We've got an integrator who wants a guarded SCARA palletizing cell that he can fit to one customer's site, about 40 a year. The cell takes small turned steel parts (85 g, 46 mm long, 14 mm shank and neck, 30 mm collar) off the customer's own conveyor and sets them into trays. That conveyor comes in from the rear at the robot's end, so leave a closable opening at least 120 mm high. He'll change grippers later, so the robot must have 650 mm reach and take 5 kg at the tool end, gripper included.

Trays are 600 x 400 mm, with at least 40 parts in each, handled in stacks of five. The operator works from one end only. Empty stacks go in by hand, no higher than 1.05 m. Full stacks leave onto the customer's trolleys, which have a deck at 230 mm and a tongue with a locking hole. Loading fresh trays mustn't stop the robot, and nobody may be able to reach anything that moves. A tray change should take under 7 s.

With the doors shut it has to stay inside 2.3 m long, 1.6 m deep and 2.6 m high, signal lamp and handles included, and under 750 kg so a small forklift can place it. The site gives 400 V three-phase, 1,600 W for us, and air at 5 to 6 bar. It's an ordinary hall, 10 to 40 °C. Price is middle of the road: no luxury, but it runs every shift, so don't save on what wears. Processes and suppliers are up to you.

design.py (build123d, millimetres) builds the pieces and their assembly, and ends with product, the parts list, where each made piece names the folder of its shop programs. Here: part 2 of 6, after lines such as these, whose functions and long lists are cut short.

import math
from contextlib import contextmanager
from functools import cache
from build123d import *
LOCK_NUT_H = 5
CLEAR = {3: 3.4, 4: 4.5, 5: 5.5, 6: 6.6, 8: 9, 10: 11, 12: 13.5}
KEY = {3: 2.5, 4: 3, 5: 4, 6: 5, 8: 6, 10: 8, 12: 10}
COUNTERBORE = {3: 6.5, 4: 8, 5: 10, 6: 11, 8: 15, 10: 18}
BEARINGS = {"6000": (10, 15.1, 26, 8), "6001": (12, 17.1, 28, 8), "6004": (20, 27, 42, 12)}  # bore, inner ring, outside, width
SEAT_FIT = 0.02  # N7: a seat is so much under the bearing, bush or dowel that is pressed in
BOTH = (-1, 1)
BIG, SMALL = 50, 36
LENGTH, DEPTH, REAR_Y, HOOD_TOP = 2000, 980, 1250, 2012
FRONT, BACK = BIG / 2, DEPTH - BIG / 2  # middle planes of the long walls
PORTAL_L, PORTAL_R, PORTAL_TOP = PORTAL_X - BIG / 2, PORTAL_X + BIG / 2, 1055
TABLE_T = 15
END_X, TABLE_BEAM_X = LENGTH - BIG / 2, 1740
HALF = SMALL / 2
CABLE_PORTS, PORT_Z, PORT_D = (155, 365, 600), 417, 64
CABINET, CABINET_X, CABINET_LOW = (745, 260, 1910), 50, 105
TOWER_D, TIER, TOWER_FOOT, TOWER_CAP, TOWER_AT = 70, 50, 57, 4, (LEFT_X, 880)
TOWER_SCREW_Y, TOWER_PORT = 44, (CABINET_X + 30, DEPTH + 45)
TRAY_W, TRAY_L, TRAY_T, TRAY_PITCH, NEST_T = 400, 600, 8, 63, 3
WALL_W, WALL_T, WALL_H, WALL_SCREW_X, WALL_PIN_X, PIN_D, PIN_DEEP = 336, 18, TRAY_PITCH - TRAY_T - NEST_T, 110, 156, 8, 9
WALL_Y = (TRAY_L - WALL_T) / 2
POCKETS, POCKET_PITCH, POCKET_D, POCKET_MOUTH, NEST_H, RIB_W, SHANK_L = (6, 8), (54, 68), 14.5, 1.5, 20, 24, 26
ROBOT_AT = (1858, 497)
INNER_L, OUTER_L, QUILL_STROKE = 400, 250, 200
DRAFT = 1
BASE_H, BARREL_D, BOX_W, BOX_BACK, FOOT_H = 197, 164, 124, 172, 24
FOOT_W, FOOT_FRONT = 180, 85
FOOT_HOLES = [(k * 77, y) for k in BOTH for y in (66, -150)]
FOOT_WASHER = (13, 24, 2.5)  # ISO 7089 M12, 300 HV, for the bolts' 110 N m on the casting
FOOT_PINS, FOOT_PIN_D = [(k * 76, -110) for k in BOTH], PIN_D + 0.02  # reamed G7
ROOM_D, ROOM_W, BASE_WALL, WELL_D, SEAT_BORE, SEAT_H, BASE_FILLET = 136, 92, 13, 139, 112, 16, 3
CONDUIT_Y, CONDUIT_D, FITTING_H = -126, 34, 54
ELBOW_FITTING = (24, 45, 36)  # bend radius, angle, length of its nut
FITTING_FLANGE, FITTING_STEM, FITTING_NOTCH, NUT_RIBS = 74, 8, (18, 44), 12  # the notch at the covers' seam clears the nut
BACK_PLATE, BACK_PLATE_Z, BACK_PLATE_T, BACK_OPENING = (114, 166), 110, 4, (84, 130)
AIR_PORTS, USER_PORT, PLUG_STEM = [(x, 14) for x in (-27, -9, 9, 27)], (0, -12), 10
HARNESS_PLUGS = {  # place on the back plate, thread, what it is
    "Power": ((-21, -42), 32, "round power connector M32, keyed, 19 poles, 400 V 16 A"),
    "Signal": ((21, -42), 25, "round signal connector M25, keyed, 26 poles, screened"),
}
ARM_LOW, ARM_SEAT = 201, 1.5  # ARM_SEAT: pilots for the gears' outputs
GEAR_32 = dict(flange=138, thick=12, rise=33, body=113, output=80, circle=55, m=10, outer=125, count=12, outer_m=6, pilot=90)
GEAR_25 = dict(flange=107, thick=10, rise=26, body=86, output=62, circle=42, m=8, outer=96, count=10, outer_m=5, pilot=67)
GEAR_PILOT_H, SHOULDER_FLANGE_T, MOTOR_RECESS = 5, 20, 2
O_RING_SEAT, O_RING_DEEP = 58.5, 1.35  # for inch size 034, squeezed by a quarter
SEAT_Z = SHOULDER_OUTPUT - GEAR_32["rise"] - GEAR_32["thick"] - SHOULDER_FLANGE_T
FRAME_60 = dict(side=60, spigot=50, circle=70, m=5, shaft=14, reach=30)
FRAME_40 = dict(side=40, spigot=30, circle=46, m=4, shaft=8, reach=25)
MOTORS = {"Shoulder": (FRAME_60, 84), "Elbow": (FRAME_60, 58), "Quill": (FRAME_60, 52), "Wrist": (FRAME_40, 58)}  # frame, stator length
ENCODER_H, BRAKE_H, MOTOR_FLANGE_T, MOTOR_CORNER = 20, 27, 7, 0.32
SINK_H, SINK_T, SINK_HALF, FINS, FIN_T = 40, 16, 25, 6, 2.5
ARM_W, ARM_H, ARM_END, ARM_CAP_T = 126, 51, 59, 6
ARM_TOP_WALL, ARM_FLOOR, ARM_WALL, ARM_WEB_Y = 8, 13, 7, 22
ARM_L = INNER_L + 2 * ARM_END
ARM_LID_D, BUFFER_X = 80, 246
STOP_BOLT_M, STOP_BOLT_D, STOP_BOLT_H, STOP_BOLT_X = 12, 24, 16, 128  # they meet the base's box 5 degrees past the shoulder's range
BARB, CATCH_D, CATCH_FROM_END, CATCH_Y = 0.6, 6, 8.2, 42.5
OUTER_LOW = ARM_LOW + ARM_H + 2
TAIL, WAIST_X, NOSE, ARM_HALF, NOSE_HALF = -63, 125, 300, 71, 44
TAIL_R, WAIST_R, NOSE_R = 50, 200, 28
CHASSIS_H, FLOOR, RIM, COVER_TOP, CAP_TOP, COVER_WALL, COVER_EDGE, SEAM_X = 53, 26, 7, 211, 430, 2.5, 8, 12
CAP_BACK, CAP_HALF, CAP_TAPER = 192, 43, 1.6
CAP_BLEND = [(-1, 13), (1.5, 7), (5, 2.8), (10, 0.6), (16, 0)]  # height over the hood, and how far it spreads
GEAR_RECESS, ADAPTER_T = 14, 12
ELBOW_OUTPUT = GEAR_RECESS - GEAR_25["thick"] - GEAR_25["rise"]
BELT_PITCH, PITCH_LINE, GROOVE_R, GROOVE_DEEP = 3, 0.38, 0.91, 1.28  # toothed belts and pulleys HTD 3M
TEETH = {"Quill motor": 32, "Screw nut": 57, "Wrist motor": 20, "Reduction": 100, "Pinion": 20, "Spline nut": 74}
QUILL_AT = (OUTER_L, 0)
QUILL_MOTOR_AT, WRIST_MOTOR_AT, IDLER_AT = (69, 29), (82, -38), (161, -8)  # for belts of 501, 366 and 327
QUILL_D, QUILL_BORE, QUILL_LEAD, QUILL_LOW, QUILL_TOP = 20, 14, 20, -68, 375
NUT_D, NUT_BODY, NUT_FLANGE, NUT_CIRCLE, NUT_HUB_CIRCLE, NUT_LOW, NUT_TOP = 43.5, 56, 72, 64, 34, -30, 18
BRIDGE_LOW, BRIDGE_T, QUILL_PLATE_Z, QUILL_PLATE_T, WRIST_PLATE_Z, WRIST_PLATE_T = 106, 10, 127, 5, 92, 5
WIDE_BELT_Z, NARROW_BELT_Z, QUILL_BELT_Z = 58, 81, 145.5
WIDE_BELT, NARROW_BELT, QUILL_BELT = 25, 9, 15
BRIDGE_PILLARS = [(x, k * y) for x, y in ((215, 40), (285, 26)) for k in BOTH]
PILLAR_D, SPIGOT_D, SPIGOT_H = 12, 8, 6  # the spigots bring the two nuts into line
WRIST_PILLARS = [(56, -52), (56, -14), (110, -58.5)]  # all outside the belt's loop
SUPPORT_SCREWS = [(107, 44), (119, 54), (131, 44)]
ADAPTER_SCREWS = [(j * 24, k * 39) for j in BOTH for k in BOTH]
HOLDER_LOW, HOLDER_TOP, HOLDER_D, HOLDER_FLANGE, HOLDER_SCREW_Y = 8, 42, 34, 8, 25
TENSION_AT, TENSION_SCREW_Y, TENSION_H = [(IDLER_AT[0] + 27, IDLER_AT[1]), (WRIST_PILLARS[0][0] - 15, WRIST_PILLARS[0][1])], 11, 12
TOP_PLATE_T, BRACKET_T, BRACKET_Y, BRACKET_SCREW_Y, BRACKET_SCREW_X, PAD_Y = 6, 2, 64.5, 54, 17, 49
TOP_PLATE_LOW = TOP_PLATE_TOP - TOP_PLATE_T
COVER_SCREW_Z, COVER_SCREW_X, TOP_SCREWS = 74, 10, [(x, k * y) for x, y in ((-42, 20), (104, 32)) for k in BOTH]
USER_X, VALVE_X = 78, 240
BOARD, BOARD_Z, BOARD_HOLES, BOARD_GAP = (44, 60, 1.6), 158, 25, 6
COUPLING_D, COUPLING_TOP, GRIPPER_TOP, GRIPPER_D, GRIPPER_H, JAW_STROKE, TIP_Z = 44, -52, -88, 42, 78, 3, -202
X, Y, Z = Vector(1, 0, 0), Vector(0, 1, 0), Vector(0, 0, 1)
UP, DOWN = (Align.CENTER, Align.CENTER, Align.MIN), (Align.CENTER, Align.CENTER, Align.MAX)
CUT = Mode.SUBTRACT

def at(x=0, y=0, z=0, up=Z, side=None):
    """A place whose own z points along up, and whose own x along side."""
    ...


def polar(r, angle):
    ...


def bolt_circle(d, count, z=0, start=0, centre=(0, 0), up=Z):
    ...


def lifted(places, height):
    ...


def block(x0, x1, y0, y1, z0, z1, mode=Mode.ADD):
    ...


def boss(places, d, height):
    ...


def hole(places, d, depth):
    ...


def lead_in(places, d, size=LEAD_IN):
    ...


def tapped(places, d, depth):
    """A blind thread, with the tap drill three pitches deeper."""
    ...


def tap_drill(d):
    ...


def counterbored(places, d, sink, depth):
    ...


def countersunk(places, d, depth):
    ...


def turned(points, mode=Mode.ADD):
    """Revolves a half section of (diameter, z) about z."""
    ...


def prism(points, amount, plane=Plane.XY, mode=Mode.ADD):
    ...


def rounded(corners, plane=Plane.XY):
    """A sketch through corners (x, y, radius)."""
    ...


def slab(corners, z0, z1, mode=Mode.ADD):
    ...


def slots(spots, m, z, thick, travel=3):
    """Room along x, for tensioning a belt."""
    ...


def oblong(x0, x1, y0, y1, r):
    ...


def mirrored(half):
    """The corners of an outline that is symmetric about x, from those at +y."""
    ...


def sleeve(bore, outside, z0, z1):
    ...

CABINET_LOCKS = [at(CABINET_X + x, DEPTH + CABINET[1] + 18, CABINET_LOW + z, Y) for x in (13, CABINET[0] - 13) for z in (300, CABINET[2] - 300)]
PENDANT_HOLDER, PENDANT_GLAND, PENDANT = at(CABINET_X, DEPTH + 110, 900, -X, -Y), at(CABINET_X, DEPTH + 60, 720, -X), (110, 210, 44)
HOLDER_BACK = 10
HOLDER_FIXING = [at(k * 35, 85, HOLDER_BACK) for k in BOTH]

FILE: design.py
def make_cabinet_door():
    (w, d, h), x, z = CABINET, CABINET_X, CABINET_LOW
    with BuildPart() as part:
        block(x + 4, x + w - 4, DEPTH + d, DEPTH + d + 18, z + 4, z + h - 4)
        block(x + 6, x + w - 6, DEPTH + d, DEPTH + d + 16, z + 6, z + h - 6, CUT)
        boss(lifted(CABINET_LOCKS, -18), 12, 18)
        hole(CABINET_LOCKS, CLEAR[6], 18)
    return part.part


def make_tower_foot():
    with BuildPart() as part:
        slab(oblong(-HALF, HALF, -TOWER_SCREW_Y - 9, TOWER_SCREW_Y + 9, 6), 0, 4)
        turned([(0, 4), (SMALL, 4), (SMALL, 20), (TOWER_D, 26), (TOWER_D, TOWER_FOOT), (0, TOWER_FOOT)])
        hole([at(0, k * TOWER_SCREW_Y, 4) for k in BOTH], CLEAR[6], 4)
    return part.part


def make_mains_inlet():
    with BuildPart() as part:
        turned([(0, -8), (25, -8), (25, 0), (44, 0), (44, 4), (38, 4), (38, 30), (32, 30), (32, 12), (0, 12)])
    return part.part


def make_stop_button():
    with BuildPart() as part:
        turned([(0, -8), (16, -8), (16, 0), (24, 0), (24, 14), (38, 16), (38, 24), (26, 29), (0, 30)])
    return part.part


def make_push_button():
    with BuildPart() as part:
        turned([(0, -8), (16, -8), (16, 0), (22, 0), (22, 7), (17, 7), (17, 9), (0, 9)])
    return part.part


def make_pendant_holder():
    """A pocket on the cabinet's wall, slotted for the cable; y is up."""
    w, _, t = PENDANT
    with BuildPart() as part:
        slab(oblong(-w / 2 - 4, w / 2 + 4, -4, 100, 3), 0, HOLDER_BACK)
        slab(oblong(-w / 2 - 4, w / 2 + 4, -4, 70, 3), HOLDER_BACK, t + 15)
        block(-w / 2 - 0.5, w / 2 + 0.5, 0, 70, HOLDER_BACK, HOLDER_BACK + t + 1, CUT)
        block(-10, 10, -4, 70, 20, t + 15, CUT)
        countersunk(HOLDER_FIXING, 6, HOLDER_BACK)
    return part.part


def make_pendant():
    w, h, t = PENDANT
    with BuildPart() as part:
        slab(oblong(-w / 2, w / 2, 0, h, 10), HOLDER_BACK + 0.5, HOLDER_BACK + 0.5 + t)
        boss([at(30, h - 25, HOLDER_BACK + 0.5 + t)], 30, 16)  # its stop button
    return part.part


def make_main_switch():
    with BuildPart() as part:
        turned([(0, -30), (19, -30), (19, -8), (22, -8), (22, 0), (48, 0), (48, 10), (0, 10)])
        block(-20, 20, -5, 5, 10, 28)
    return part.part


def make_cable_gland():
    with BuildPart() as part:
        turned([(6, -8), (16, -8), (16, 0), (21, 0), (21, 4), (18, 4), (18, 10), (6, 10)])
    return part.part


def make_air_inlet():
    with BuildPart() as part:
        turned([(8, -9), (16, -9), (16, 0), (22, 0), (22, 6), (12, 6), (12, 26), (7.2, 26), (7.2, 0), (8, 0)])
    return part.part


def make_grommet():
    """One sleeve through the cabinet's wall and the cell's back panel."""
    d = PORT_D + 1.5
    with BuildPart() as part:
        turned([(d - 9, 3), (d + 9, 3), (d + 9, 0), (d, 0), (d, -28), (d - 3, -30), (d - 9, -30)])
    return part.part


def make_earth_lug():
    with BuildPart() as part:
        boss([at()], 13, 2)
        block(-3, 3, -20, 0, 0, 2)
        block(-3, 3, -20, -10, 0, 6)
        hole([at(z=2)], CLEAR[6], 2)
    return part.part


def make_lock_nut(m):
    with BuildPart() as part:
        prism([polar(m / 2 + 4.5, 60 * k) for k in range(6)], LOCK_NUT_H)
        hole([at(z=LOCK_NUT_H)], m, LOCK_NUT_H)
    return part.part


def make_tower_lamp(capped):
    """The top one has the cap."""
    with BuildPart() as part:
        turned([(0, 0), (TOWER_D, 0), (TOWER_D, TIER - 2), (TOWER_D - 4, TIER), (0, TIER)])
        if capped:
            turned([(0, TIER), (TOWER_D, TIER), (TOWER_D, TIER + TOWER_CAP - 2), (TOWER_D - 6, TIER + TOWER_CAP), (0, TIER + TOWER_CAP)])
    return part.part


TABLE_SCREWS = [(x, y) for x in (TABLE_BEAM_X + 40, END_X - 35) for y in (FRONT, BACK)] + [(TABLE_BEAM_X, DEPTH / 2 + k * 140) for k in BOTH]
TABLE_SLOT_Y = 245
LEDGE, LEDGE_FIXING = (30, 360, 40), (-135, -55, 55, 135)
LEDGE_AT = (END_X - BIG / 2, ROBOT_AT[1] + (FOOT_HOLES[0][1] + FOOT_HOLES[1][1]) / 2)
LEDGE_SCREWS = [(ROBOT_AT[0] + FOOT_HOLES[-1][0], LEDGE_AT[1] + k * 165) for k in (-1, 0, 1)]


def make_table_plate():
    """Its origin lies under the shoulder axis, on its top face."""
    x, y = ROBOT_AT
    with BuildPart() as part:
        slab(oblong(PORTAL_R + 1 - x, END_X - 6 - x, -y, DEPTH - y, 3), -TABLE_T, 0)
        counterbored([at(u - x, v - y) for u, v in TABLE_SCREWS + LEDGE_SCREWS], 6, 7, TABLE_T)
        hole([at(u, v) for u, v in FOOT_HOLES], 12, TABLE_T)
        hole([at(u, v) for u, v in FOOT_PINS], PIN_D - SEAT_FIT, TABLE_T)
        slab(oblong(-42, 42, TABLE_SLOT_Y - y - 20, TABLE_SLOT_Y - y + 20, 10), -TABLE_T, 0, CUT)  # way down for the cables
    return part.part


def ledge_fixing(x):
    return [at(x, y, -BIG / 2, -X, Y) for y in LEDGE_FIXING]


def make_table_ledge():
    """It lies on the inside of the end beam, whose top slot holds the pane, and holds the table down under the robot."""
    (w, length, h), (x, y) = LEDGE, LEDGE_AT
    with BuildPart() as part:
        block(-w, 0, -length / 2, length / 2, -h, 0)
        hole(ledge_fixing(-w), CLEAR[6], w)
        tapped([at(u - x, v - y) for u, v in LEDGE_SCREWS], 6, 14)
        hole([at(ROBOT_AT[0] + u - x, ROBOT_AT[1] + v - y) for u, v in FOOT_HOLES if u > 0], 14, 6)  # for the tips of the robot's bolts
    return part.part


# ======== Robot: bought drive units ========
def motor_corners(frame, z, up=Z, centre=(0, 0)):
    return bolt_circle(frame["circle"], 4, z, 45, centre, up)


def motor_outline(frame, corner):
    h = frame["side"] / 2
    c = h - corner * frame["side"]
    return [(h, -c), (h, c), (c, h), (-c, h), (-h, c), (-h, -c), (-c, -h), (c, -h)]


def make_stator(axis):
    """Flange, housing and winding of a servo motor; z = 0 is its face, the shaft points to +z."""
    frame, length = MOTORS[axis]
    with BuildPart() as part:
        prism(motor_outline(frame, 0.06), -MOTOR_FLANGE_T)
        prism(motor_outline(frame, MOTOR_CORNER), -length)
        boss([at()], frame["spigot"], 2.5)
        hole([at(z=3)], frame["shaft"] + 0.1, length)
        hole([at(z=-10)], frame["side"] / 2 + 0.6, length - 10)
        hole(motor_corners(frame, 0), frame["m"] if axis == "Quill" else CLEAR[frame["m"]], MOTOR_FLANGE_T)
    return part.part


def make_rotor(axis):
    """Shaft and magnets; on a gear it has a key and a tapped end, under a pulley a flat."""
    frame, length = MOTORS[axis]
    d, magnets, reach = frame["shaft"], frame["side"] / 2, frame["reach"]
    with BuildPart() as part:
        turned([(0, 0.1 - length), (magnets, 0.1 - length), (magnets, -10.1), (d, -10.1), (d, reach - 0.5), (d - 1, reach), (0, reach)])
        if axis in ("Shoulder", "Elbow"):
            block(0, d / 2 + 2, -2.5, 2.5, reach - 18, reach - 2)
            hole([at(z=reach)], 5, 12)
        else:
            block(d / 2 - 0.5, d, -d, d, 3, reach, CUT)
    return part.part


def make_quill_brake():
    with BuildPart() as part:
        prism(motor_outline(FRAME_60, MOTOR_CORNER), -BRAKE_H)
    return part.part


def make_encoder(frame):
    d = frame["side"] - 4
    with BuildPart() as part:
        turned([(0, 0), (d, 0), (d, 3 - ENCODER_H), (d - 6, -ENCODER_H), (0, -ENCODER_H)])
    return part.part


def flange_holes(gear, z, up=Z):
    return bolt_circle(gear["outer"], gear["count"], z, up=up)


def output_holes(gear, z, up=Z, x=0):
    return bolt_circle(gear["circle"], 8, z, 22.5, (x, 0), up)


def make_circular_spline(gear):
    """Housing, crossed-roller outer ring and circular spline; z = 0 is the output face, the motor is toward -z."""
    rise, back, bore = -gear["rise"], -gear["rise"] - gear["thick"], gear["output"] + 0.1
    with BuildPart() as part:
        turned([(bore, -2), (gear["body"] - 2, -2), (gear["body"], -3), (gear["body"], rise), (gear["flange"], rise), (gear["flange"], back),
                (gear["pilot"], back), (gear["pilot"], back - GEAR_PILOT_H), (bore, back - GEAR_PILOT_H),
                (bore, -16.05), (bore + 10, -16.05), (bore + 10, -7.95), (bore, -7.95)])
        hole(flange_holes(gear, rise), CLEAR[gear["outer_m"]], gear["thick"])
    return part.part


def make_flexspline(gear):
    """Output flange, crossed-roller inner ring and flexspline cup."""
    back, d = -gear["rise"] - gear["thick"] - 3, gear["output"]
    with BuildPart() as part:
        turned([(0, 0), (d - 1, 0), (d, -0.5), (d, -8), (d + 10, -8), (d + 10, -16), (d, -16), (d, back), (d - 2, back), (d - 2, -19), (0, -19)])
        hole(output_holes(gear, 0), gear["m"], 17)
    return part.part


def make_wave_generator(gear):
    """Cam, bearing and Oldham hub; z = 0 is the motor shaft's end."""
    d, shaft = gear["output"] - 2.1, FRAME_60["shaft"]
    with BuildPart() as part:
        turned([(CLEAR[5], 0), (shaft, 0), (shaft, -18), (30, -18), (30, -9), (d, -9), (d, 3), (CLEAR[5], 3)])
        block(0, shaft / 2 + 2.2, -2.5, 2.5, -18, 0, CUT)
    return part.part


def fin_places():
    return [round(k * (2 * SINK_HALF - FIN_T) / (FINS - 1) - SINK_HALF, 2) for k in range(FINS)]


def heat_sink_section():
    """Its sole lies on x = 0, the fins point to +x."""
    teeth = [p for y in fin_places() for p in ((4, y), (SINK_T, y), (SINK_T, y + FIN_T), (4, y + FIN_T))]
    return [(0, -SINK_HALF), *teeth[1:-1], (0, SINK_HALF)]


def make_heat_sink():
    with BuildPart() as part:
        prism(heat_sink_section(), SINK_H)
    return part.part


def make_band_clamp():
    """Round a 60 motor and its heat sink."""
    h, c = motor_outline(FRAME_60, MOTOR_CORNER)[1]
    inside = [(-h, c), (-c, h), (c, h), (h + SINK_T, SINK_HALF)]
    outside = [(-h - 0.6, c + 0.3), (-c - 0.3, h + 0.6), (c, h + 0.6), (h + SINK_T + 0.6, SINK_HALF + 0.5)]
    with BuildPart() as part:
        for half, mode in ((outside, Mode.ADD), (inside, CUT)):
            prism([(x, -y) for x, y in half] + half[::-1], 10, mode=mode)
    return part.part


def make_nut_housing():
    """Flanged outer ring of the angular-contact bearing round each nut; z = 0 is its seat."""
    bore = NUT_D + 0.1
    with BuildPart() as part:
        turned([(bore, -21), (NUT_BODY - 1, -21), (NUT_BODY, -20.5), (NUT_BODY, 0), (NUT_FLANGE, 0), (NUT_FLANGE, 6), (bore, 6),
                (bore, 2.05), (bore + 5, 2.05), (bore + 5, -17.05), (bore, -17.05)])
        hole(bolt_circle(NUT_CIRCLE, 6, 6), CLEAR[4], 6)
    return part.part


def spline_tracks(z0, z1, grow, mode):
    for k in BOTH:
        block(-1.5 - grow, 1.5 + grow, k * (QUILL_D / 2 - 1.2 - grow), k * (QUILL_D / 2 + 1), z0, z1, mode)


def make_nut(spline):
    bore = QUILL_D + 0.06
    with BuildPart() as part:
        turned([(bore, NUT_LOW), (NUT_D, NUT_LOW), (NUT_D, -17), (NUT_D + 5, -17), (NUT_D + 5, 2), (NUT_D, 2), (NUT_D, NUT_TOP), (bore, NUT_TOP)])
        hole(bolt_circle(NUT_HUB_CIRCLE, 4, NUT_TOP, 45), 4, 12)
        if spline:
            spline_tracks(NUT_LOW, NUT_TOP, 0, Mode.ADD)
    return part.part


def make_quill_shaft():
    """Tool end 20 h7 with a 14 bore and a flat; the screw track is left off."""
    with BuildPart() as part:
        turned([(QUILL_BORE, QUILL_LOW), (QUILL_D - 1, QUILL_LOW), (QUILL_D, QUILL_LOW + 0.5), (QUILL_D, QUILL_TOP), (QUILL_BORE, QUILL_TOP)])
        spline_tracks(QUILL_LOW, QUILL_TOP, 0.03, CUT)
        block(QUILL_D / 2 - 0.5, QUILL_D, -9, 9, QUILL_LOW + 3, QUILL_LOW + 13, CUT)
    return part.part


COLLAR_SCREW = at(14, 4, 6, Y)


def make_stop_collar():
    with BuildPart() as part:
        turned([(QUILL_D, 0), (36, 0), (36, 12), (QUILL_D, 12)])
        block(0, 20, -0.75, 0.75, 0, 12, CUT)
        hole([COLLAR_SCREW], 4, 20)
        hole([COLLAR_SCREW], CLEAR[4], 4)
        hole([COLLAR_SCREW * Pos(0, 0, 12)], 7.4, 12)
    return part.part


def make_stop_ring():
    return sleeve(QUILL_D - 0.5, 34, 0, 4)


def make_pillar(length):
    with BuildPart() as part:
        prism([polar(4.6, 30 + 60 * k) for k in range(6)], length)
        boss([at(up=-Z)], 5, 9)
        hole([at(z=length)], 5, 16)
    return part.part


# ======== Robot: base ========
BACK_SCREWS = [(k * (BACK_PLATE[0] / 2 - 6), j * (BACK_PLATE[1] / 2 - 9)) for k in BOTH for j in (-1, 0, 1)]
BACK_FACE_Y = 4 - BOX_BACK
BACK_FACE = at(0, BACK_FACE_Y, BACK_PLATE_Z, -Y)
FOOT_PLAN = oblong(-FOOT_W / 2, FOOT_W / 2, -BOX_BACK - 2, FOOT_FRONT, 10)


def keyhole(d, width, back, z):
    """A barrel with a box behind it."""
    with BuildSketch() as plan:
        Circle(d / 2)
        add(rounded(oblong(-width / 2, width / 2, -back, 0, 7)))
        fillet([v for v in plan.vertices() if abs(math.hypot(v.X, v.Y) - d / 2) < 0.01 and v.Y < -1], 8)
    return Pos(0, 0, z) * plan.sketch


def base_body(stock=0):
    """Foot, barrel and box with their draft; stock is what the foundry leaves on the sole and the top."""
    with BuildPart() as part:
        extrude(rounded(FOOT_PLAN, Plane.XY.offset(-stock)), FOOT_H + stock, dir=Z, taper=DRAFT)
        extrude(keyhole(BARREL_D, BOX_W, BOX_BACK, 0), BASE_H + stock, dir=Z, taper=DRAFT)
        fillet(part.faces().filter_by(Plane.XY).sort_by(Axis.Z)[1].inner_wires()[0].edges(), BASE_FILLET)
    return part.part


def base_room(stock=0):
    """What the core leaves hollow: the motor room, the plug room behind it, and the gear's well."""
    with BuildPart() as part:
        extrude(keyhole(ROOM_D, ROOM_W, BOX_BACK - BASE_WALL, -stock), SEAT_Z - SEAT_H + stock, dir=Z)
        fillet(part.edges().group_by(Axis.Z)[-1], BASE_FILLET)
        slab(oblong(-ROOM_W / 2, ROOM_W / 2, BASE_WALL - BOX_BACK, -BARREL_D / 2, 7), 0, BASE_H - 12)
        fillet(part.edges().group_by(Axis.Z)[-1], BASE_FILLET)
        boss([at()], SEAT_BORE - 2 * stock, BASE_H + stock)  # machined, for the heat sink and its band to pass
        boss([at(z=SEAT_Z + stock)], WELL_D - 2 * stock, BASE_H - SEAT_Z)
    return part.part


def base_window(stock=0):
    """The same core leaves a square seat for the back plate, and the opening in it."""
    (u, v), low = BACK_OPENING, BACK_PLATE_Z - BACK_PLATE[1] / 2 - 1
    with BuildPart() as part:
        block(-BOX_W, BOX_W, BACK_FACE_Y, -BOX_BACK - 5, low, BASE_H + stock)
        extrude(rounded(oblong(-u / 2, u / 2, -v / 2, v / 2, 9), Plane(BACK_FACE)), BASE_WALL, dir=Y)
    return part.part


def make_base():
    with BuildPart() as part:
        add(base_body())
        add(base_room(), mode=CUT)
        add(base_window(), mode=CUT)
        lead_in([at(z=BASE_H)], WELL_D)
        hole(flange_holes(GEAR_32, SEAT_Z), 6, SEAT_H)
        hole([at(0, CONDUIT_Y, BASE_H)], 32, 12)
        hole([at(x, y, FOOT_H) for x, y in FOOT_HOLES], CLEAR[12], FOOT_H)
        hole([at(x, y, FOOT_H) for x, y in FOOT_PINS], FOOT_PIN_D, FOOT_H)
        tapped([BACK_FACE * Pos(x, y) for x, y in BACK_SCREWS], 4, 9)
    return part.part


def make_foot_washer():
    bore, d, t = FOOT_WASHER
    return sleeve(bore, d, 0, t)


def make_back_plate():
    w, h = BACK_PLATE
    with BuildPart() as part:
        slab(oblong(-w / 2, w / 2, -h / 2, h / 2, 3), 0, BACK_PLATE_T)
        for spots, d in ((BACK_SCREWS, CLEAR[4]), ([USER_PORT], 16), (AIR_PORTS, 10), *(([spot], m) for spot, m, _ in HARNESS_PLUGS.values())):
            hole([at(x, y, BACK_PLATE_T) for x, y in spots], d, BACK_PLATE_T)
    return part.part


def make_shoulder_flange():
    """Centres the motor on the gear, and both in the base."""
    d, spigot, pilot, top = WELL_D - 0.2, FRAME_60["spigot"], GEAR_32["pilot"], SHOULDER_FLANGE_T
    floor, seal = top - GEAR_PILOT_H - 0.2, MOTOR_RECESS + O_RING_DEEP
    with BuildPart() as part:
        turned([(88, 0), (d - 1, 0), (d, 0.5), (d, top), (pilot + 1, top), (pilot, top - 0.5), (pilot, floor),
                (spigot, floor), (spigot, seal + 0.3), (spigot + 0.6, seal), (O_RING_SEAT, seal), (O_RING_SEAT, MOTOR_RECESS), (88, MOTOR_RECESS)])
        hole(flange_holes(GEAR_32, top), CLEAR[6], top)
        tapped(motor_corners(FRAME_60, MOTOR_RECESS, -Z), 5, 8)  # blind, so that no grease gets past the O-ring
    return part.part


def make_base_ring():
    """It lies in the gear's well, over the screws; the arm above it keeps it from coming out."""
    bore, d = GEAR_32["body"] + 1, WELL_D - 0.4
    with BuildPart() as part:
        turned([(bore, -5), (d - 1, -5), (d, -4.5), (d, 0), (d + 12, 0), (d + 12, 1.5), (d + 10, 2.5), (bore, 2.5)])
    return part.part


def conduit_nut(length):
    """With ribs for the fingers between its two collars."""
    d = CONDUIT_D
    with BuildPart() as part:
        turned([(26, 0), (d + 8, 0), (d + 8, 6), (d + 12, 6), (d + 12, 12), (d + 9, 13), (d + 9, length - 12), (d + 12, length - 11), (d + 12, length - 2),
                (d + 8, length), (d + 1, length), (d + 1, length - 20), (26, length - 20)])
        with Locations((0, 0, 11)), PolarLocations(d / 2 + 4.5, NUT_RIBS):
            Box(2.6, 3, length - 21, align=UP)
    return part.part


def make_base_fitting():
    nut = conduit_nut(FITTING_H)
    with BuildPart() as part:
        turned([(26, -12), (32, -12), (32, 0), (72, 0), (72, 3), (26, 3)])
        add(nut)
    return part.part


def fitting_mouth():
    r, angle, _ = ELBOW_FITTING
    x, z = polar(r, angle)
    return Pos(x - r, 0, z + 8) * Rot(0, -angle, 0)


def make_elbow_fitting():
    """z = 0 is the covers' top; its flange reaches through their cut-out, and sits on the connector plate."""
    (r, angle, length), seat = ELBOW_FITTING, -COVER_WALL
    nut = conduit_nut(length)
    with BuildPart() as part:
        turned([(26, seat - FITTING_STEM), (32, seat - FITTING_STEM), (32, seat), (FITTING_FLANGE, seat), (FITTING_FLANGE, 3), (40, 3), (40, 8), (26, 8)])
        with BuildSketch(Plane.XY.offset(8)):
            Circle(20)
            Circle(13, mode=CUT)
        revolve(axis=Axis((-r, 0, 8), (0, -1, 0)), revolution_arc=angle)
        add(fitting_mouth() * nut)
    return part.part


def make_harness_plug(m):
    with BuildPart() as part:
        turned([(0, -PLUG_STEM), (m, -PLUG_STEM), (m, 0), (m + 6, 0), (m + 6, 5), (m + 3, 6), (m + 3, 16), (19, 22), (12.5, 22), (12.5, 18), (0, 18)])
    return part.part


def make_user_socket():
    with BuildPart() as part:
        turned([(8, -PLUG_STEM), (16, -PLUG_STEM), (16, 0), (20, 0), (20, 3), (17, 3), (17, 16), (8, 16)])
    return part.part


def make_air_fitting():
    with BuildPart() as part:
        turned([(6.4, -PLUG_STEM), (10, -PLUG_STEM), (10, 0), (13, 0), (13, 5), (11, 5), (11, 13), (6.4, 13)])
    return part.part


# ======== Robot: inner arm ========
POCKET_FLOOR = ARM_FLOOR - 1
SPACER_LOW = POCKET_FLOOR - ARM_SEAT
SPACER_T = OUTER_LOW + ELBOW_OUTPUT - ARM_LOW - SPACER_LOW


def bevelled(y0, y1, z0, z1, c):
    return [(y0 + c, z0), (y1 - c, z0), (y1, z0 + c), (y1, z1 - c), (y1 - c, z1), (y0 + c, z1), (y0, z1 - c), (y0, z0 + c)]


def arm_chambers(grow=0):
    side = (ARM_WEB_Y + ARM_WALL, ARM_W / 2 - ARM_WALL)
    return [bevelled(y0 - grow, y1 + grow, ARM_FLOOR - grow, ARM_H - ARM_TOP_WALL + grow, 2) for y0, y1 in ((-side[1], -side[0]), (-ARM_WEB_Y, ARM_WEB_Y), side)]


ARM_OUTLINE = bevelled(-ARM_W / 2, ARM_W / 2, 0, ARM_H, 3.5)


CATCH_HOLES = [at(x, k * CATCH_Y, 0, -Z) for x in (CATCH_FROM_END - ARM_END, INNER_L + ARM_END - CATCH_FROM_END) for k in BOTH]
STOP_BOLTS = [at(STOP_BOLT_X, k * CATCH_Y, 0, -Z) for k in BOTH]

def make_inner_arm():
    """Three-chamber section; the origin is on its underside at the shoulder axis."""
    start = Plane.YZ.offset(-ARM_END)
    with BuildPart() as part:
        prism(ARM_OUTLINE, ARM_L, start)
        for chamber in arm_chambers():
            prism(chamber, ARM_L, start, CUT)
        for x, d in ((0, ARM_LID_D), (INNER_L, GEAR_25["body"] + 3)):
            hole([at(x, 0, ARM_H)], d, ARM_H - POCKET_FLOOR)
            lead_in([at(x, 0, ARM_H)], d)
        hole([at(up=-Z)], GEAR_32["output"], ARM_SEAT)
        hole([at(INNER_L, 0, POCKET_FLOOR)], GEAR_25["output"], ARM_SEAT)
        hole(output_holes(GEAR_32, ARM_FLOOR), CLEAR[10], ARM_FLOOR)
        hole(output_holes(GEAR_25, ARM_FLOOR, x=INNER_L), CLEAR[8], ARM_FLOOR)
        hole([at(BUFFER_X, 0, ARM_H)], 8, ARM_TOP_WALL)
        hole(CATCH_HOLES, CATCH_D, ARM_FLOOR)
        hole(STOP_BOLTS, STOP_BOLT_M, ARM_FLOOR)
    return part.part


def make_arm_cap():
    """Each plug has a tongue whose barb drops into a hole of the arm's floor; a pin through that hole lets it go."""
    with BuildPart() as part:
        slab(oblong(-ARM_W / 2, ARM_W / 2, 0, ARM_H, 6), 0, ARM_CAP_T)
        fillet(part.edges().group_by(Axis.Z)[-1], 3)
        for plug, hollow in zip(arm_chambers(-0.2)[::2], arm_chambers(-2.5)[::2]):
            prism(plug, -12)
            prism(hollow, -12, mode=CUT)
        for y in (k * CATCH_Y for k in BOTH):
            for j in BOTH:
                block(y + j * 4, y + j * 5, ARM_FLOOR, ARM_FLOOR + 3, -12, 0, CUT)
            prism([(ARM_FLOOR + 1, -5.8), (ARM_FLOOR - BARB, -5.8), (ARM_FLOOR - BARB, -7), (ARM_FLOOR + 0.2, -10), (ARM_FLOOR + 1, -10)], 3, Plane.YZ.offset(y - 1.5))
    return part.part


def make_arm_lid():
    d, rib = ARM_LID_D - 2, ARM_LID_D + 2
    with BuildPart() as part:
        turned([(0, -1), (d - 6, -1), (d - 6, -7.5), (d, -7.5), (rib, -5), (d, -5), (rib, -2.5), (d, -2.5), (d, 0), (d + 8, 0), (d + 8, 1), (d + 7, 1.5), (0, 1.5)])
    return part.part


def make_output_spacer():
    """Its lower end sits in the arm's pilot, its upper end round the gear's output."""
    d, h = GEAR_25["output"], SPACER_T
    with BuildPart() as part:
        turned([(20, 0), (d - 1.04, 0), (d - 0.04, 0.5), (d - 0.04, ARM_SEAT + 1), (d + 8, ARM_SEAT + 1), (d + 8, h + 1.5), (d + 0.8, h + 1.5), (d, h + 1.1), (d, h), (20, h)])
        hole(output_holes(GEAR_25, h), CLEAR[8], h)
    return part.part


def make_buffer():
    with BuildPart() as part:
        turned([(0, -8), (8, -8), (8, 0), (24, 0), (24, 16), (21, 18), (0, 18)])
    return part.part


def make_stop_bolt():
    """z = 0 lies on the arm; its head and the sleeve round it are drawn as one."""
    m, d, h = STOP_BOLT_M, STOP_BOLT_D, STOP_BOLT_H
    with BuildPart() as part:
        turned([(0, -ARM_FLOOR), (m - 2, -ARM_FLOOR), (m, 1 - ARM_FLOOR), (m, 0), (d, 0), (d, h - 1), (d - 2, h), (0, h)])
        prism([polar(KEY[m] / math.sqrt(3), 60 * k) for k in range(6)], -m / 2, Plane.XY.offset(h), CUT)
    return part.part


# ======== Robot: outer arm ========
TAPER = math.degrees(math.atan2(ARM_HALF - NOSE_HALF, NOSE - WAIST_X))
HOLDER_SCREWS = [(IDLER_AT[0], IDLER_AT[1] + k * HOLDER_SCREW_Y) for k in BOTH]
BRACKET_SCREWS = [(SEAM_X + j * BRACKET_SCREW_X, k * BRACKET_SCREW_Y) for j in BOTH for k in BOTH]
PLATE_SCREWS = [(SEAM_X + j * 6.5, k * (BRACKET_SCREW_Y - 2)) for j in BOTH for k in BOTH]
USER_PORTS = [(USER_X + j * 9, y) for j in BOTH for y in (-24, -8)]
USER_SOCKET = (USER_X, 18)
VALVE_FACE = Pos(VALVE_X, (VALVE_X - WAIST_X) * math.tan(math.radians(TAPER)) - ARM_HALF, CHASSIS_H) * Rot(0, 0, TAPER) * Rot(90 + DRAFT, 0, 0)
VALVE_PLATE_T, DISTRIBUTOR_T = 6, 18
VALVE_FIXING, VALVE_SCREWS = [(k * 16, -13) for k in BOTH], [(34 + k * 12, 46) for k in BOTH]


def arm_plan(inset, z):
    corners = [(TAIL, ARM_HALF, TAIL_R), (WAIST_X, ARM_HALF, WAIST_R), (NOSE, NOSE_HALF, NOSE_R)]
    with BuildSketch() as plan:
        add(rounded(mirrored(corners)))
        if inset:
            offset(amount=-inset)
    return Pos(0, 0, z) * plan.sketch


def chassis_blank(stock=0):
    """The casting, parted at the rim's top."""
    with BuildPart() as part:
        extrude(Pos(0, 0, CHASSIS_H + stock) * Rot(180, 0, 0) * arm_plan(0, 0), CHASSIS_H + 2 * stock, dir=-Z, taper=DRAFT)
    return part.part


def chassis_tray(stock=0):
    """The room above the floor; its walls are thicker at the tail, where the cover brackets stand."""
    rim, pad, end = RIM + stock, PAD_Y - stock, SEAM_X + BRACKET_SCREW_X + 6 + stock
    half = [(TAIL + rim, pad, 28), (end, pad, 6.5), (end, ARM_HALF - rim, 6.5), (WAIST_X, ARM_HALF - rim, WAIST_R), (NOSE - rim, NOSE_HALF - rim + 1, NOSE_R - rim)]
    return rounded(mirrored(half), Plane.XY.offset(FLOOR + stock))


def spigot_seats(z, up, thick):
    """Reamed right through for the bridge's pillars, and countersunk for their screws on the far side."""
    places = [at(x, y, z, up) for x, y in BRIDGE_PILLARS]
    hole(places, SPIGOT_D, thick)
    lead_in(places, SPIGOT_D, 1.12 * 5 - SPIGOT_D / 2)


def make_chassis():
    with BuildPart() as part:
        add(chassis_blank())
        extrude(chassis_tray(), CHASSIS_H, dir=Z, mode=CUT)
        hole([at(up=-Z)], GEAR_25["flange"] + 1, GEAR_RECESS)
        for spot, d in (((0, 0), GEAR_25["pilot"]), (QUILL_AT, NUT_BODY), (IDLER_AT, HOLDER_D + 5)):
            hole([at(*spot, FLOOR)], d, FLOOR)
            lead_in([at(*spot, FLOOR)], d)
        hole(flange_holes(GEAR_25, FLOOR) + [at(x, y, FLOOR) for x, y in ADAPTER_SCREWS], 5, FLOOR)
        spigot_seats(0, -Z, FLOOR)
        tapped([at(x, y, FLOOR) for x, y in WRIST_PILLARS + HOLDER_SCREWS + [(TENSION_AT[0][0], TENSION_AT[0][1] + TENSION_SCREW_Y)]], 5, 11)
        tapped(bolt_circle(NUT_CIRCLE, 6, FLOOR, 0, QUILL_AT) + [at(x, y, CHASSIS_H) for x, y in BRACKET_SCREWS], 4, 10)
        counterbored([at(x, y, 0, -Z) for x, y in SUPPORT_SCREWS], 6, 14, FLOOR)
        hole([VALVE_FACE * Pos(x, y, 0.5) for x, y in VALVE_FIXING], 4, RIM + 1)
    return part.part


def make_elbow_adapter():
    """With the groove for the motor's O-ring, inch size 034."""
    with BuildPart() as part:
        slab(oblong(-35, 35, -46, 46, 6), 0, ADAPTER_T)
        boss([at(up=-Z)], GEAR_25["pilot"] - 0.04, 4)
        hole([at(z=ADAPTER_T)], FRAME_60["spigot"], ADAPTER_T + 4)
        lead_in([at(z=ADAPTER_T)], FRAME_60["spigot"], 0.3)
        turned([(53.5, ADAPTER_T), (O_RING_SEAT, ADAPTER_T), (O_RING_SEAT, ADAPTER_T - O_RING_DEEP), (53.5, ADAPTER_T - O_RING_DEEP)], CUT)
        hole(motor_corners(FRAME_60, ADAPTER_T), 5, 8.3)
        hole(motor_corners(FRAME_60, ADAPTER_T), tap_drill(5), 10)
        hole([at(x, y, ADAPTER_T) for x, y in ADAPTER_SCREWS], CLEAR[5], ADAPTER_T)
    return part.part


def make_o_ring():
    with BuildPart() as part:
        Torus((53.7 + 1.78) / 2, 0.89)
    return part.part


def pulley_d(name):
    return round(TEETH[name] * BELT_PITCH / math.pi - 2 * PITCH_LINE, 2)


def cut_teeth(name, z0, z1):
    """Round-bottomed grooves; the small radius at their mouths is left off."""
    with BuildSketch(Plane.XY.offset(z0)) as grooves:
        with PolarLocations(pulley_d(name) / 2, TEETH[name]):
            SlotOverall(2 * GROOVE_DEEP, 2 * GROOVE_R)
    extrude(grooves.sketch, z1 - z0, dir=Z, mode=CUT)


def flanged_rim(name, z0, z1, hub):
    """The half section of a toothed rim between its two flanges."""
    d = pulley_d(name)
    return [(hub, z0 - 1), (d + 5, z0 - 1), (d + 5, z0), (d, z0), (d, z1), (d + 5, z1), (d + 5, z1 + 1), (hub, z1 + 1)]


MOTOR_PULLEYS = {"Quill motor": (FRAME_60, QUILL_BELT + 2, 25, 4), "Wrist motor": (FRAME_40, NARROW_BELT + 2, 14, 3)}  # motor, width, hub, set screw


def motor_pulley_screw(name):
    _, width, hub, _ = MOTOR_PULLEYS[name]
    return at(hub / 2, 0, -width / 2 - 4, X)


def make_motor_pulley(name):
    """z = 0 is the belt's middle; the hub is toward the motor, at -z."""
    frame, width, hub, m = MOTOR_PULLEYS[name]
    h, bore = width / 2, frame["shaft"]
    with BuildPart() as part:
        turned([(bore + 0.6, -h - 7), (hub, -h - 7), *flanged_rim(name, -h, h, hub), (hub, h + 1.5), (bore, h + 1.5), (bore, -h - 6.7)])
        cut_teeth(name, -h, h)
        hole([motor_pulley_screw(name)], m, hub / 2)
    return part.part


NUT_PULLEYS = {"Screw nut": QUILL_BELT_Z + QUILL_BELT / 2 + 1 - BRIDGE_LOW - BRIDGE_T - NUT_TOP, "Spline nut": WIDE_BELT_Z + WIDE_BELT / 2 + 1.5 - FLOOR - NUT_TOP}
PULLEY_GRIP = 15


def make_nut_pulley(name):
    """z = 0 lies on the nut, whose end centres it."""
    h, d = NUT_PULLEYS[name], pulley_d(name)
    with BuildPart() as part:
        turned([(22, 0), (NUT_D, 0), (NUT_D, -1.6), (NUT_D + 0.8, -2), (d, -2), (d, h), (22, h)])
        cut_teeth(name, -2, h)
        counterbored(bolt_circle(NUT_HUB_CIRCLE, 4, h, 45), 4, h - PULLEY_GRIP, h)
    return part.part


REDUCTION_LOW, REDUCTION_TOP, PINION_TOP = NARROW_BELT_Z - 6, NARROW_BELT_Z + 6, NARROW_BELT_Z + 15
PINION_FACE, PINION_COLLAR = (WIDE_BELT_Z - WIDE_BELT / 2 - 1, WIDE_BELT_Z + WIDE_BELT / 2 + 1), 14
REDUCTION_SCREW = at(12, 0, PINION_TOP - 4.5, X)


def make_reduction_pulley():
    d = pulley_d("Reduction")
    with BuildPart() as part:
        turned([(10.6, REDUCTION_LOW), (d, REDUCTION_LOW), (d, REDUCTION_TOP), (24, REDUCTION_TOP), (24, PINION_TOP), (10, PINION_TOP), (10, REDUCTION_LOW + 0.3)])
        cut_teeth("Reduction", REDUCTION_LOW, REDUCTION_TOP)
        hole([REDUCTION_SCREW], 5, 12)
    return part.part


def make_pinion_pulley():
    """The reduction pulley stands on its hub."""
    low, top = PINION_FACE
    with BuildPart() as part:
        turned([(10.6, low - 1), *flanged_rim("Pinion", low, top, PINION_COLLAR)[1:], (PINION_COLLAR, REDUCTION_LOW), (10, REDUCTION_LOW), (10, low - 0.7)])
        cut_teeth("Pinion", low, top)
    return part.part


def make_pinion_shaft():
    """Intermediate shaft of the wrist; the small pulley of the second stage is pressed on against its collar."""
    seat, end = PINION_FACE[0] - 1, HOLDER_LOW + 0.2
    with BuildPart() as part:
        turned([(0, end), (9.2, end), (10, end + 0.4), (10, HOLDER_TOP), (PINION_COLLAR, HOLDER_TOP), (PINION_COLLAR, seat), (10.03, seat),
                (10.03, REDUCTION_LOW - 1.5), (9.98, REDUCTION_LOW - 0.5), (9.98, PINION_TOP - 0.4), (9.2, PINION_TOP), (0, PINION_TOP)])
        tapped([at(z=end, up=-Z)], 5, 11)
        block(4.5, 6, -5, 5, PINION_TOP - 9, PINION_TOP, CUT)
    return part.part


def make_shaft_washer():
    return sleeve(5.3, 15, 0, 1.2)


def make_pinion_holder():
    seat = BEARINGS["6000"][2] - SEAT_FIT
    with BuildPart() as part:
        slab(oblong(-HOLDER_D / 2 - 1, HOLDER_D / 2 + 1, -HOLDER_SCREW_Y - 7, HOLDER_SCREW_Y + 7, 6), FLOOR, FLOOR + HOLDER_FLANGE)
        boss([at(z=HOLDER_LOW - 3)], HOLDER_D, HOLDER_TOP - HOLDER_LOW + 3)
        hole([at(z=HOLDER_TOP)], seat, HOLDER_TOP - HOLDER_LOW)
        hole([at(z=HOLDER_TOP)], round(seat) - 4, HOLDER_TOP)
        lead_in([at(z=HOLDER_TOP)], seat)
        slots([(0, k * HOLDER_SCREW_Y) for k in BOTH], 5, FLOOR, HOLDER_FLANGE)
    return part.part


def make_bearing_spacer():
    _, _, outside, width = BEARINGS["6000"]
    return sleeve(outside - 4, outside - 0.1, HOLDER_LOW + width, HOLDER_TOP - width)


def make_inner_spacer():
    """As long as the outer one, so that the shaft's screw clamps the inner rings and not the balls."""
    bore, _, _, width = BEARINGS["6000"]
    return sleeve(bore + 0.2, PINION_COLLAR, HOLDER_LOW + width, HOLDER_TOP - width)


def make_tension_block():
    with BuildPart() as part:
        slab(oblong(-5, 5, -6, TENSION_SCREW_Y + 6, 2), 0, TENSION_H)
        hole([at(0, TENSION_SCREW_Y, TENSION_H)], CLEAR[5], TENSION_H)
        hole([at(5, 0, 5, X)], 5, 10)
    return part.part


def make_nut_bridge():
    (x0, y0), (x1, y1) = BRIDGE_PILLARS[1], BRIDGE_PILLARS[3]
    with BuildPart() as part:
        slab(mirrored([(x0 - 8, y0 + 9, 7), (x1 + 7.5, y1 + 6.5, 7)]), 0, BRIDGE_T)
        hole([at(*QUILL_AT, BRIDGE_T)], NUT_BODY, BRIDGE_T)
        lead_in([at(*QUILL_AT, BRIDGE_T)], NUT_BODY)
        hole(bolt_circle(NUT_CIRCLE, 6, BRIDGE_T, 0, QUILL_AT), 4, BRIDGE_T)
        spigot_seats(BRIDGE_T, Z, BRIDGE_T)
    return part.part


def make_bridge_pillar():
    """z = 0 is its middle."""
    h, d = (BRIDGE_LOW - FLOOR) / 2, SPIGOT_D - 0.02
    half = [(PILLAR_D, h), (d, h), (d, h + SPIGOT_H - 0.4), (d - 0.8, h + SPIGOT_H), (0, h + SPIGOT_H)]
    with BuildPart() as part:
        turned(half + [(u, -z) for u, z in half[::-1]])
        tapped([at(z=k * (h + SPIGOT_H), up=k * Z) for k in BOTH], 5, 16)
    return part.part


def make_quill_motor_support():
    (x0, y0), (_, y1), (x1, _) = SUPPORT_SCREWS
    with BuildPart() as part:
        block(x0 - 6, x1 + 6, y0 - 6, y1 + 6, FLOOR, QUILL_PLATE_Z)
        tapped([at(x, y, FLOOR, -Z) for x, y in SUPPORT_SCREWS], 6, 15)
        tapped([at(x, y, QUILL_PLATE_Z) for x, y in SUPPORT_SCREWS], 5, 13)
    return part.part


def quill_motor_holes(z):
    """Three only: the belt leaves over the fourth corner."""
    return motor_corners(FRAME_60, z, centre=QUILL_MOTOR_AT)[:3]


def make_quill_motor_plate():
    (x, y), end = QUILL_MOTOR_AT, SUPPORT_SCREWS[2][0] + 10
    with BuildPart() as part:
        slab([(x - 33, y - 33, 5), (x + 33, y - 33, 5), (end, y + 5, 5), (end, y + 33, 5), (x - 33, y + 33, 5)], 0, QUILL_PLATE_T)
        hole([at(x, y, QUILL_PLATE_T)], FRAME_60["spigot"] + 0.4, QUILL_PLATE_T)
        hole(quill_motor_holes(QUILL_PLATE_T), CLEAR[5], QUILL_PLATE_T)
        slots(SUPPORT_SCREWS, 5, 0, QUILL_PLATE_T)
    return part.part


def wrist_motor_holes(z):
    return motor_corners(FRAME_40, z, centre=WRIST_MOTOR_AT)[1::2]


WRIST_TENSION_SCREW = (TENSION_AT[1][0], TENSION_AT[1][1] + TENSION_SCREW_Y)


def make_wrist_motor_plate():
    with BuildPart() as part:
        slab([(34, -61, 5), (119, -66, 5), (119, -6, 5), (34, -6, 5)], 0, WRIST_PLATE_T)
        hole([at(*WRIST_MOTOR_AT, WRIST_PLATE_T)], FRAME_40["spigot"] + 0.4, WRIST_PLATE_T)
        hole(wrist_motor_holes(WRIST_PLATE_T), 4, WRIST_PLATE_T)
        hole([at(*WRIST_TENSION_SCREW, WRIST_PLATE_T)], 5, WRIST_PLATE_T)
        slots(WRIST_PILLARS, 5, 0, WRIST_PLATE_T)
    return part.part


BRACKET_H, BRACKET_LEG, BRACKET_W, BRACKET_NECK = TOP_PLATE_LOW - CHASSIS_H, 19, 2 * BRACKET_SCREW_X + 12, 25
CLINCH = {4: (5.4, 7.9), 5: (6.4, 8.7)}  # hole and body of a self-clinching nut
CLINCH_SHANK, CLINCH_H, STANDOFF_HOLE = 1.4, 3.6, 4.2
STANDOFFS = [at(0, -BRACKET_T, BOARD_Z + k * BOARD_HOLES - CHASSIS_H, -Y) for k in BOTH]
BRACKET_NUTS = {4: [at(k * COVER_SCREW_X, -BRACKET_T, COVER_SCREW_Z - CHASSIS_H, -Y) for k in BOTH],
                5: [at(x - SEAM_X, y - BRACKET_Y, BRACKET_H - BRACKET_T, -Z) for x, y in PLATE_SCREWS if y > 0]}


def make_clinch_nut(m):
    shank, body = CLINCH[m][0] + 0.08, CLINCH[m][1]
    with BuildPart() as part:
        turned([(m, -CLINCH_SHANK), (shank, -CLINCH_SHANK), (shank, 0), (body, 0), (body, CLINCH_H), (m, CLINCH_H)])
    return part.part


def make_cover_bracket():
    """A channel that stands on a pad of the chassis; y = 0 is its outside, the legs point to -y."""
    t, h = BRACKET_T, BRACKET_H
    section = [(-BRACKET_LEG, 0, 0), (0, 0, 2 * t), (0, h, 2 * t), (-BRACKET_LEG, h, 0), (-BRACKET_LEG, h - t, 0), (-t, h - t, t), (-t, t, t), (-BRACKET_LEG, t, 0)]
    with BuildPart() as part:
        extrude(rounded(section, Plane.YZ), BRACKET_W / 2, both=True)
        for k in BOTH:  # the top is narrow, so that a key reaches the foot's screws
            block(k * BRACKET_NECK / 2, k * BRACKET_W, -BRACKET_LEG, 0, h - 14, h, CUT)
        hole([at(k * BRACKET_SCREW_X, BRACKET_SCREW_Y - BRACKET_Y, t) for k in BOTH], CLEAR[4], t)
        hole(STANDOFFS, STANDOFF_HOLE, t)
        for m, places in BRACKET_NUTS.items():
            hole(places, CLINCH[m][0], t)
    return part.part


def make_connector_plate():
    t = TOP_PLATE_T
    with BuildPart() as part:
        slab(mirrored([(-49, 34, 6), (-6, 60, 6), (30, 60, 6), (112, 40, 6)]), 0, t)
        countersunk([at(x, y, t) for x, y in PLATE_SCREWS], 5, t)
        for spots, d in (([(0, 0)], 32), ([USER_SOCKET], 16), (USER_PORTS, 10), (TOP_SCREWS, 4)):
            hole([at(x, y, t) for x, y in spots], d, t)
    return part.part


def make_junction_board():
    w, h, t = BOARD
    with BuildPart() as part:
        block(-w / 2, w / 2, -h / 2, h / 2, 0, t)
        hole([at(0, k * BOARD_HOLES, t) for k in BOTH], 3.2, t)
    return part.part


def make_board_standoff():
    with BuildPart() as part:
        prism([polar(3.2, 60 * k) for k in range(6)], BOARD_GAP)
        boss([at(up=-Z)], STANDOFF_HOLE + 0.08, BRACKET_T)
        hole([at(z=BOARD_GAP)], 3, 5.5)
    return part.part


def cap_plan(inset, z, spread):
    """The shaft cap's section; its foot spreads at the back, and runs out along the sides."""
    inset, nose = inset + (z - COVER_TOP + 30) * math.tan(math.radians(CAP_TAPER)), NOSE - 2.6
    half = [(CAP_BACK + inset - spread, 24 - 0.5 * inset + 0.3 * spread, 16 - inset), (CAP_BACK + 30 + 0.3 * inset - 0.4 * spread, CAP_HALF - inset + 0.6 * spread, 30 - inset),
            (nose - 36 - 0.3 * inset, CAP_HALF - inset, 30 - inset), (nose - inset, 24 - 0.6 * inset, 16 - inset)]
    return rounded(mirrored(half), Plane.XY.offset(z))


def cover_body(inset):
    """Hood and shaft cap as one solid; with an inset, the room inside."""
    blend = [cap_plan(inset, COVER_TOP - inset + z, spread) for z, spread in CAP_BLEND]
    with BuildPart() as shaft_cap:
        extrude(blend[-1], CAP_TOP - COVER_TOP - CAP_BLEND[-1][0], dir=Z, taper=CAP_TAPER)
        fillet(shaft_cap.edges().group_by(Axis.Z)[-1], 6 - inset)
        loft(blend)
        extrude(blend[0], COVER_EDGE, dir=-Z)
    with BuildPart() as part:
        extrude(arm_plan(inset, CHASSIS_H), COVER_TOP - CHASSIS_H - inset, dir=Z, taper=DRAFT)
        fillet(part.edges().group_by(Axis.Z)[-1], COVER_EDGE - inset)
        add(shaft_cap.part)
    return part.part


SIDE_SCREWS = [at(SEAM_X + j * COVER_SCREW_X, k * (BRACKET_Y + 3.5), COVER_SCREW_Z, k * Y) for k in BOTH for j in BOTH]


@cache
def cover():
    with BuildPart() as part:
        add(cover_body(0))
        add(cover_body(COVER_WALL), mode=CUT)
        boss([p * Pos(0, 0, -3.5) for p in SIDE_SCREWS], 14, 5)
        hole([p * Pos(0, 0, 5) for p in SIDE_SCREWS], 8.6, 5)
        hole(SIDE_SCREWS, CLEAR[4], 4)
        hole([at(x, y, COVER_TOP) for x, y in TOP_SCREWS], CLEAR[4], 4)
        hole([at(z=COVER_TOP)], FITTING_FLANGE + 2, 4)  # both covers come off past the conduit's fitting
        slab(oblong(0, FITTING_NOTCH[0], -FITTING_NOTCH[1], FITTING_NOTCH[1], 5), COVER_TOP - 4, COVER_TOP + 1, CUT)
        slab(oblong(USER_X - 18, USER_X + 18, -33, 31, 6), COVER_TOP - 4, COVER_TOP + 1, CUT)
    return part.part


def make_front_cover():
    with BuildPart() as part:
        add(cover())
        block(TAIL - 1, SEAM_X + 0.3, -ARM_HALF - 1, ARM_HALF + 1, 0, CAP_TOP, CUT)
    return part.part


def make_rear_cover():
    with BuildPart() as part:
        add(cover())
        block(SEAM_X - 0.3, NOSE + 1, -ARM_HALF - 1, ARM_HALF + 1, 0, CAP_TOP + 1, CUT)
    return part.part


def make_valve_plate():
    with BuildPart() as part:
        slab([(-26, -22, 4), (26, -22, 4), (66, 14, 4), (66, 76, 4), (2, 76, 4), (-26, 10, 4)], 0, VALVE_PLATE_T)
        for spots, d in ((VALVE_FIXING, CLEAR[4]), (VALVE_SCREWS, 4)):
            hole([at(x, y, VALVE_PLATE_T) for x, y in spots], d, VALVE_PLATE_T)
    return part.part


def make_valve():
    (x0, y), (x1, _) = VALVE_SCREWS
    with BuildPart() as part:
        slab(oblong(x0 - 9, x1 + 9, y - 32, y + 28, 2), 0, 18)
        hole([at(u, v, 18) for u, v in VALVE_SCREWS], CLEAR[4], 18)
    return part.part


def make_valve_coil():
    with BuildPart() as part:
        slab(oblong(-12, 12, -15, 15, 2), 1, 18)
    return part.part


def make_distributor():
    (x0, y), (x1, _) = VALVE_FIXING
    with BuildPart() as part:
        slab(oblong(x0 - 12, x1 + 50, y - 12, y + 12, 4), 0, DISTRIBUTOR_T)
        boss([at(x, y, DISTRIBUTOR_T) for x in (0, 30, 43, 56)], 9, 4)  # sockets under their caps
        hole([at(u, v, DISTRIBUTOR_T) for u, v in VALVE_FIXING], CLEAR[4], DISTRIBUTOR_T)
    return part.part


# ======== Robot: gripper ========
GRIPPER_LOW, SHANK_D = GRIPPER_TOP - GRIPPER_H, 12
COUPLING_SCREWS = [(QUILL_LOW + 8, QUILL_D / 2 - 0.5), (GRIPPER_TOP + 9, SHANK_D / 2 - 0.5)]  # height, radius of the flat
JAW_FACE, FINGER_SCREWS = 11, (GRIPPER_LOW - 5, GRIPPER_LOW - 12)
SLIT, PINCH_SCREWS = 1.6, [at(-15, 5, z, Y) for z, _ in COUPLING_SCREWS]
FINGER_W, FINGER_PAD, FINGER_VEE = 12, 4, 9.4  # from the tool's axis to the pad, and to the root of its groove
GRIPPER_PORTS = [at(GRIPPER_D / 2 - 3.5, k * 6, GRIPPER_TOP - 7, X) for k in BOTH]


def make_tool_coupling():
    """Two screws draw it shut on the quill and on the gripper's shank; the set screws on the flats only clock it."""
    d = COUPLING_D
    with BuildPart() as part:
        turned([(SHANK_D + 1, GRIPPER_TOP), (d - 2, GRIPPER_TOP), (d, GRIPPER_TOP + 1), (d, COUPLING_TOP - 4), (d - 8, COUPLING_TOP), (QUILL_D + 1, COUPLING_TOP),
                (QUILL_D, COUPLING_TOP - 0.5), (QUILL_D, QUILL_LOW), (SHANK_D, QUILL_LOW), (SHANK_D, GRIPPER_TOP + 0.5)])
        hole([at(d / 2, 0, z, X) for z, _ in COUPLING_SCREWS], 6, d / 2)
        block(-d / 2, 0, -SLIT / 2, SLIT / 2, GRIPPER_TOP, COUPLING_TOP, CUT)
        hole(lifted(PINCH_SCREWS, d / 2), COUNTERBORE[5], d / 2)
        for x, y, z in (place.position for place in PINCH_SCREWS):
            block(-d / 2, x, y, d / 2, z - COUNTERBORE[5] / 2, z + COUNTERBORE[5] / 2, CUT)
        hole(PINCH_SCREWS, CLEAR[5], 5)
        hole(PINCH_SCREWS, 5, d)
    return part.part


def make_gripper_body():
    low, d = GRIPPER_LOW, GRIPPER_D
    with BuildPart() as part:
        turned([(0, low), (d - 2, low), (d, low + 1), (d, low + 22), (d - 3, low + 23), (d - 3, GRIPPER_TOP), (SHANK_D, GRIPPER_TOP), (SHANK_D, GRIPPER_TOP + 17), (0, GRIPPER_TOP + 17)])
        block(COUPLING_SCREWS[1][1], SHANK_D, -6, 6, GRIPPER_TOP + 4, GRIPPER_TOP + 14, CUT)
        boss(lifted(GRIPPER_PORTS, -2), 9, 11)  # push-in fittings
        for k in BOTH:
            block(k * 0.95, k * (14.05 + JAW_STROKE), -7.05, 7.05, low + 2.95, low + 9.05, CUT)
            block(k * 2.5, k * (JAW_FACE + JAW_STROKE + 0.5), -5.05, 5.05, low, low + 3, CUT)
    return part.part


def make_gripper_jaw():
    with BuildPart() as part:
        block(1, 14, -7, 7, GRIPPER_LOW + 3, GRIPPER_LOW + 9)
        block(3, JAW_FACE, -5, 5, GRIPPER_LOW - 16, GRIPPER_LOW + 3)
        hole([at(JAW_FACE, 0, z, X) for z in FINGER_SCREWS], 3, 8)
    return part.part


def make_finger():
    """Its upright 90 degree groove holds the workpiece's 14 mm neck on two lines; shut."""
    x, top, w = JAW_FACE, GRIPPER_LOW - 1, FINGER_W / 2
    outline = [(x, top, 0), (x, top - 18, 2), (FINGER_PAD, top - 24, 0), (FINGER_PAD, TIP_Z, 0), (x + 2, TIP_Z, 1), (x + 4, top - 22, 0), (x + 4, top, 0)]
    with BuildPart() as part:
        extrude(rounded(outline, Plane.XZ), w, both=True)
        prism([(FINGER_VEE, 0), (FINGER_VEE - w, w), (FINGER_VEE - w, -w)], top - TIP_Z, Plane.XY.offset(TIP_Z), CUT)
        hole([at(x + 4, 0, z, X) for z in FINGER_SCREWS], CLEAR[3], 4)
    return part.part


# ======== Trays ========
WALL_SCREWS = [(j * WALL_SCREW_X, k * WALL_Y) for j in BOTH for k in BOTH]
POCKET_PLACES = [((i - (POCKETS[0] - 1) / 2) * POCKET_PITCH[0], (j - (POCKETS[1] - 1) / 2) * POCKET_PITCH[1]) for i in range(POCKETS[0]) for j in range(POCKETS[1])]
RIBS = sorted({x for x, _ in POCKET_PLACES})
NEST_PINS = [(RIBS[0], 0), (RIBS[-1], 0)]
NEST_PIN_D, NEST_PIN_TRAVEL = PIN_D + 0.05, 2  # the second dowel has a slot, for the scatter of their distance and the plastic's growth


def make_tray_plate():
    with BuildPart() as part:
        slab(oblong(-TRAY_W / 2, TRAY_W / 2, -TRAY_L / 2, TRAY_L / 2, 4), 0, TRAY_T)
        countersunk([at(x, y, 0, -Z) for x, y in WALL_SCREWS], 6, TRAY_T)
        sockets = [at(k * WALL_PIN_X, -k * WALL_Y, 0, -Z) for k in BOTH]  # they find the pins of the tray below from 3 mm off
        hole(sockets, PIN_D + 1, TRAY_T)
        lead_in(sockets, PIN_D + 1, 2.5)
        hole([at(x, y, TRAY_T) for x, y in NEST_PINS], PIN_D - SEAT_FIT, TRAY_T)
    return part.part
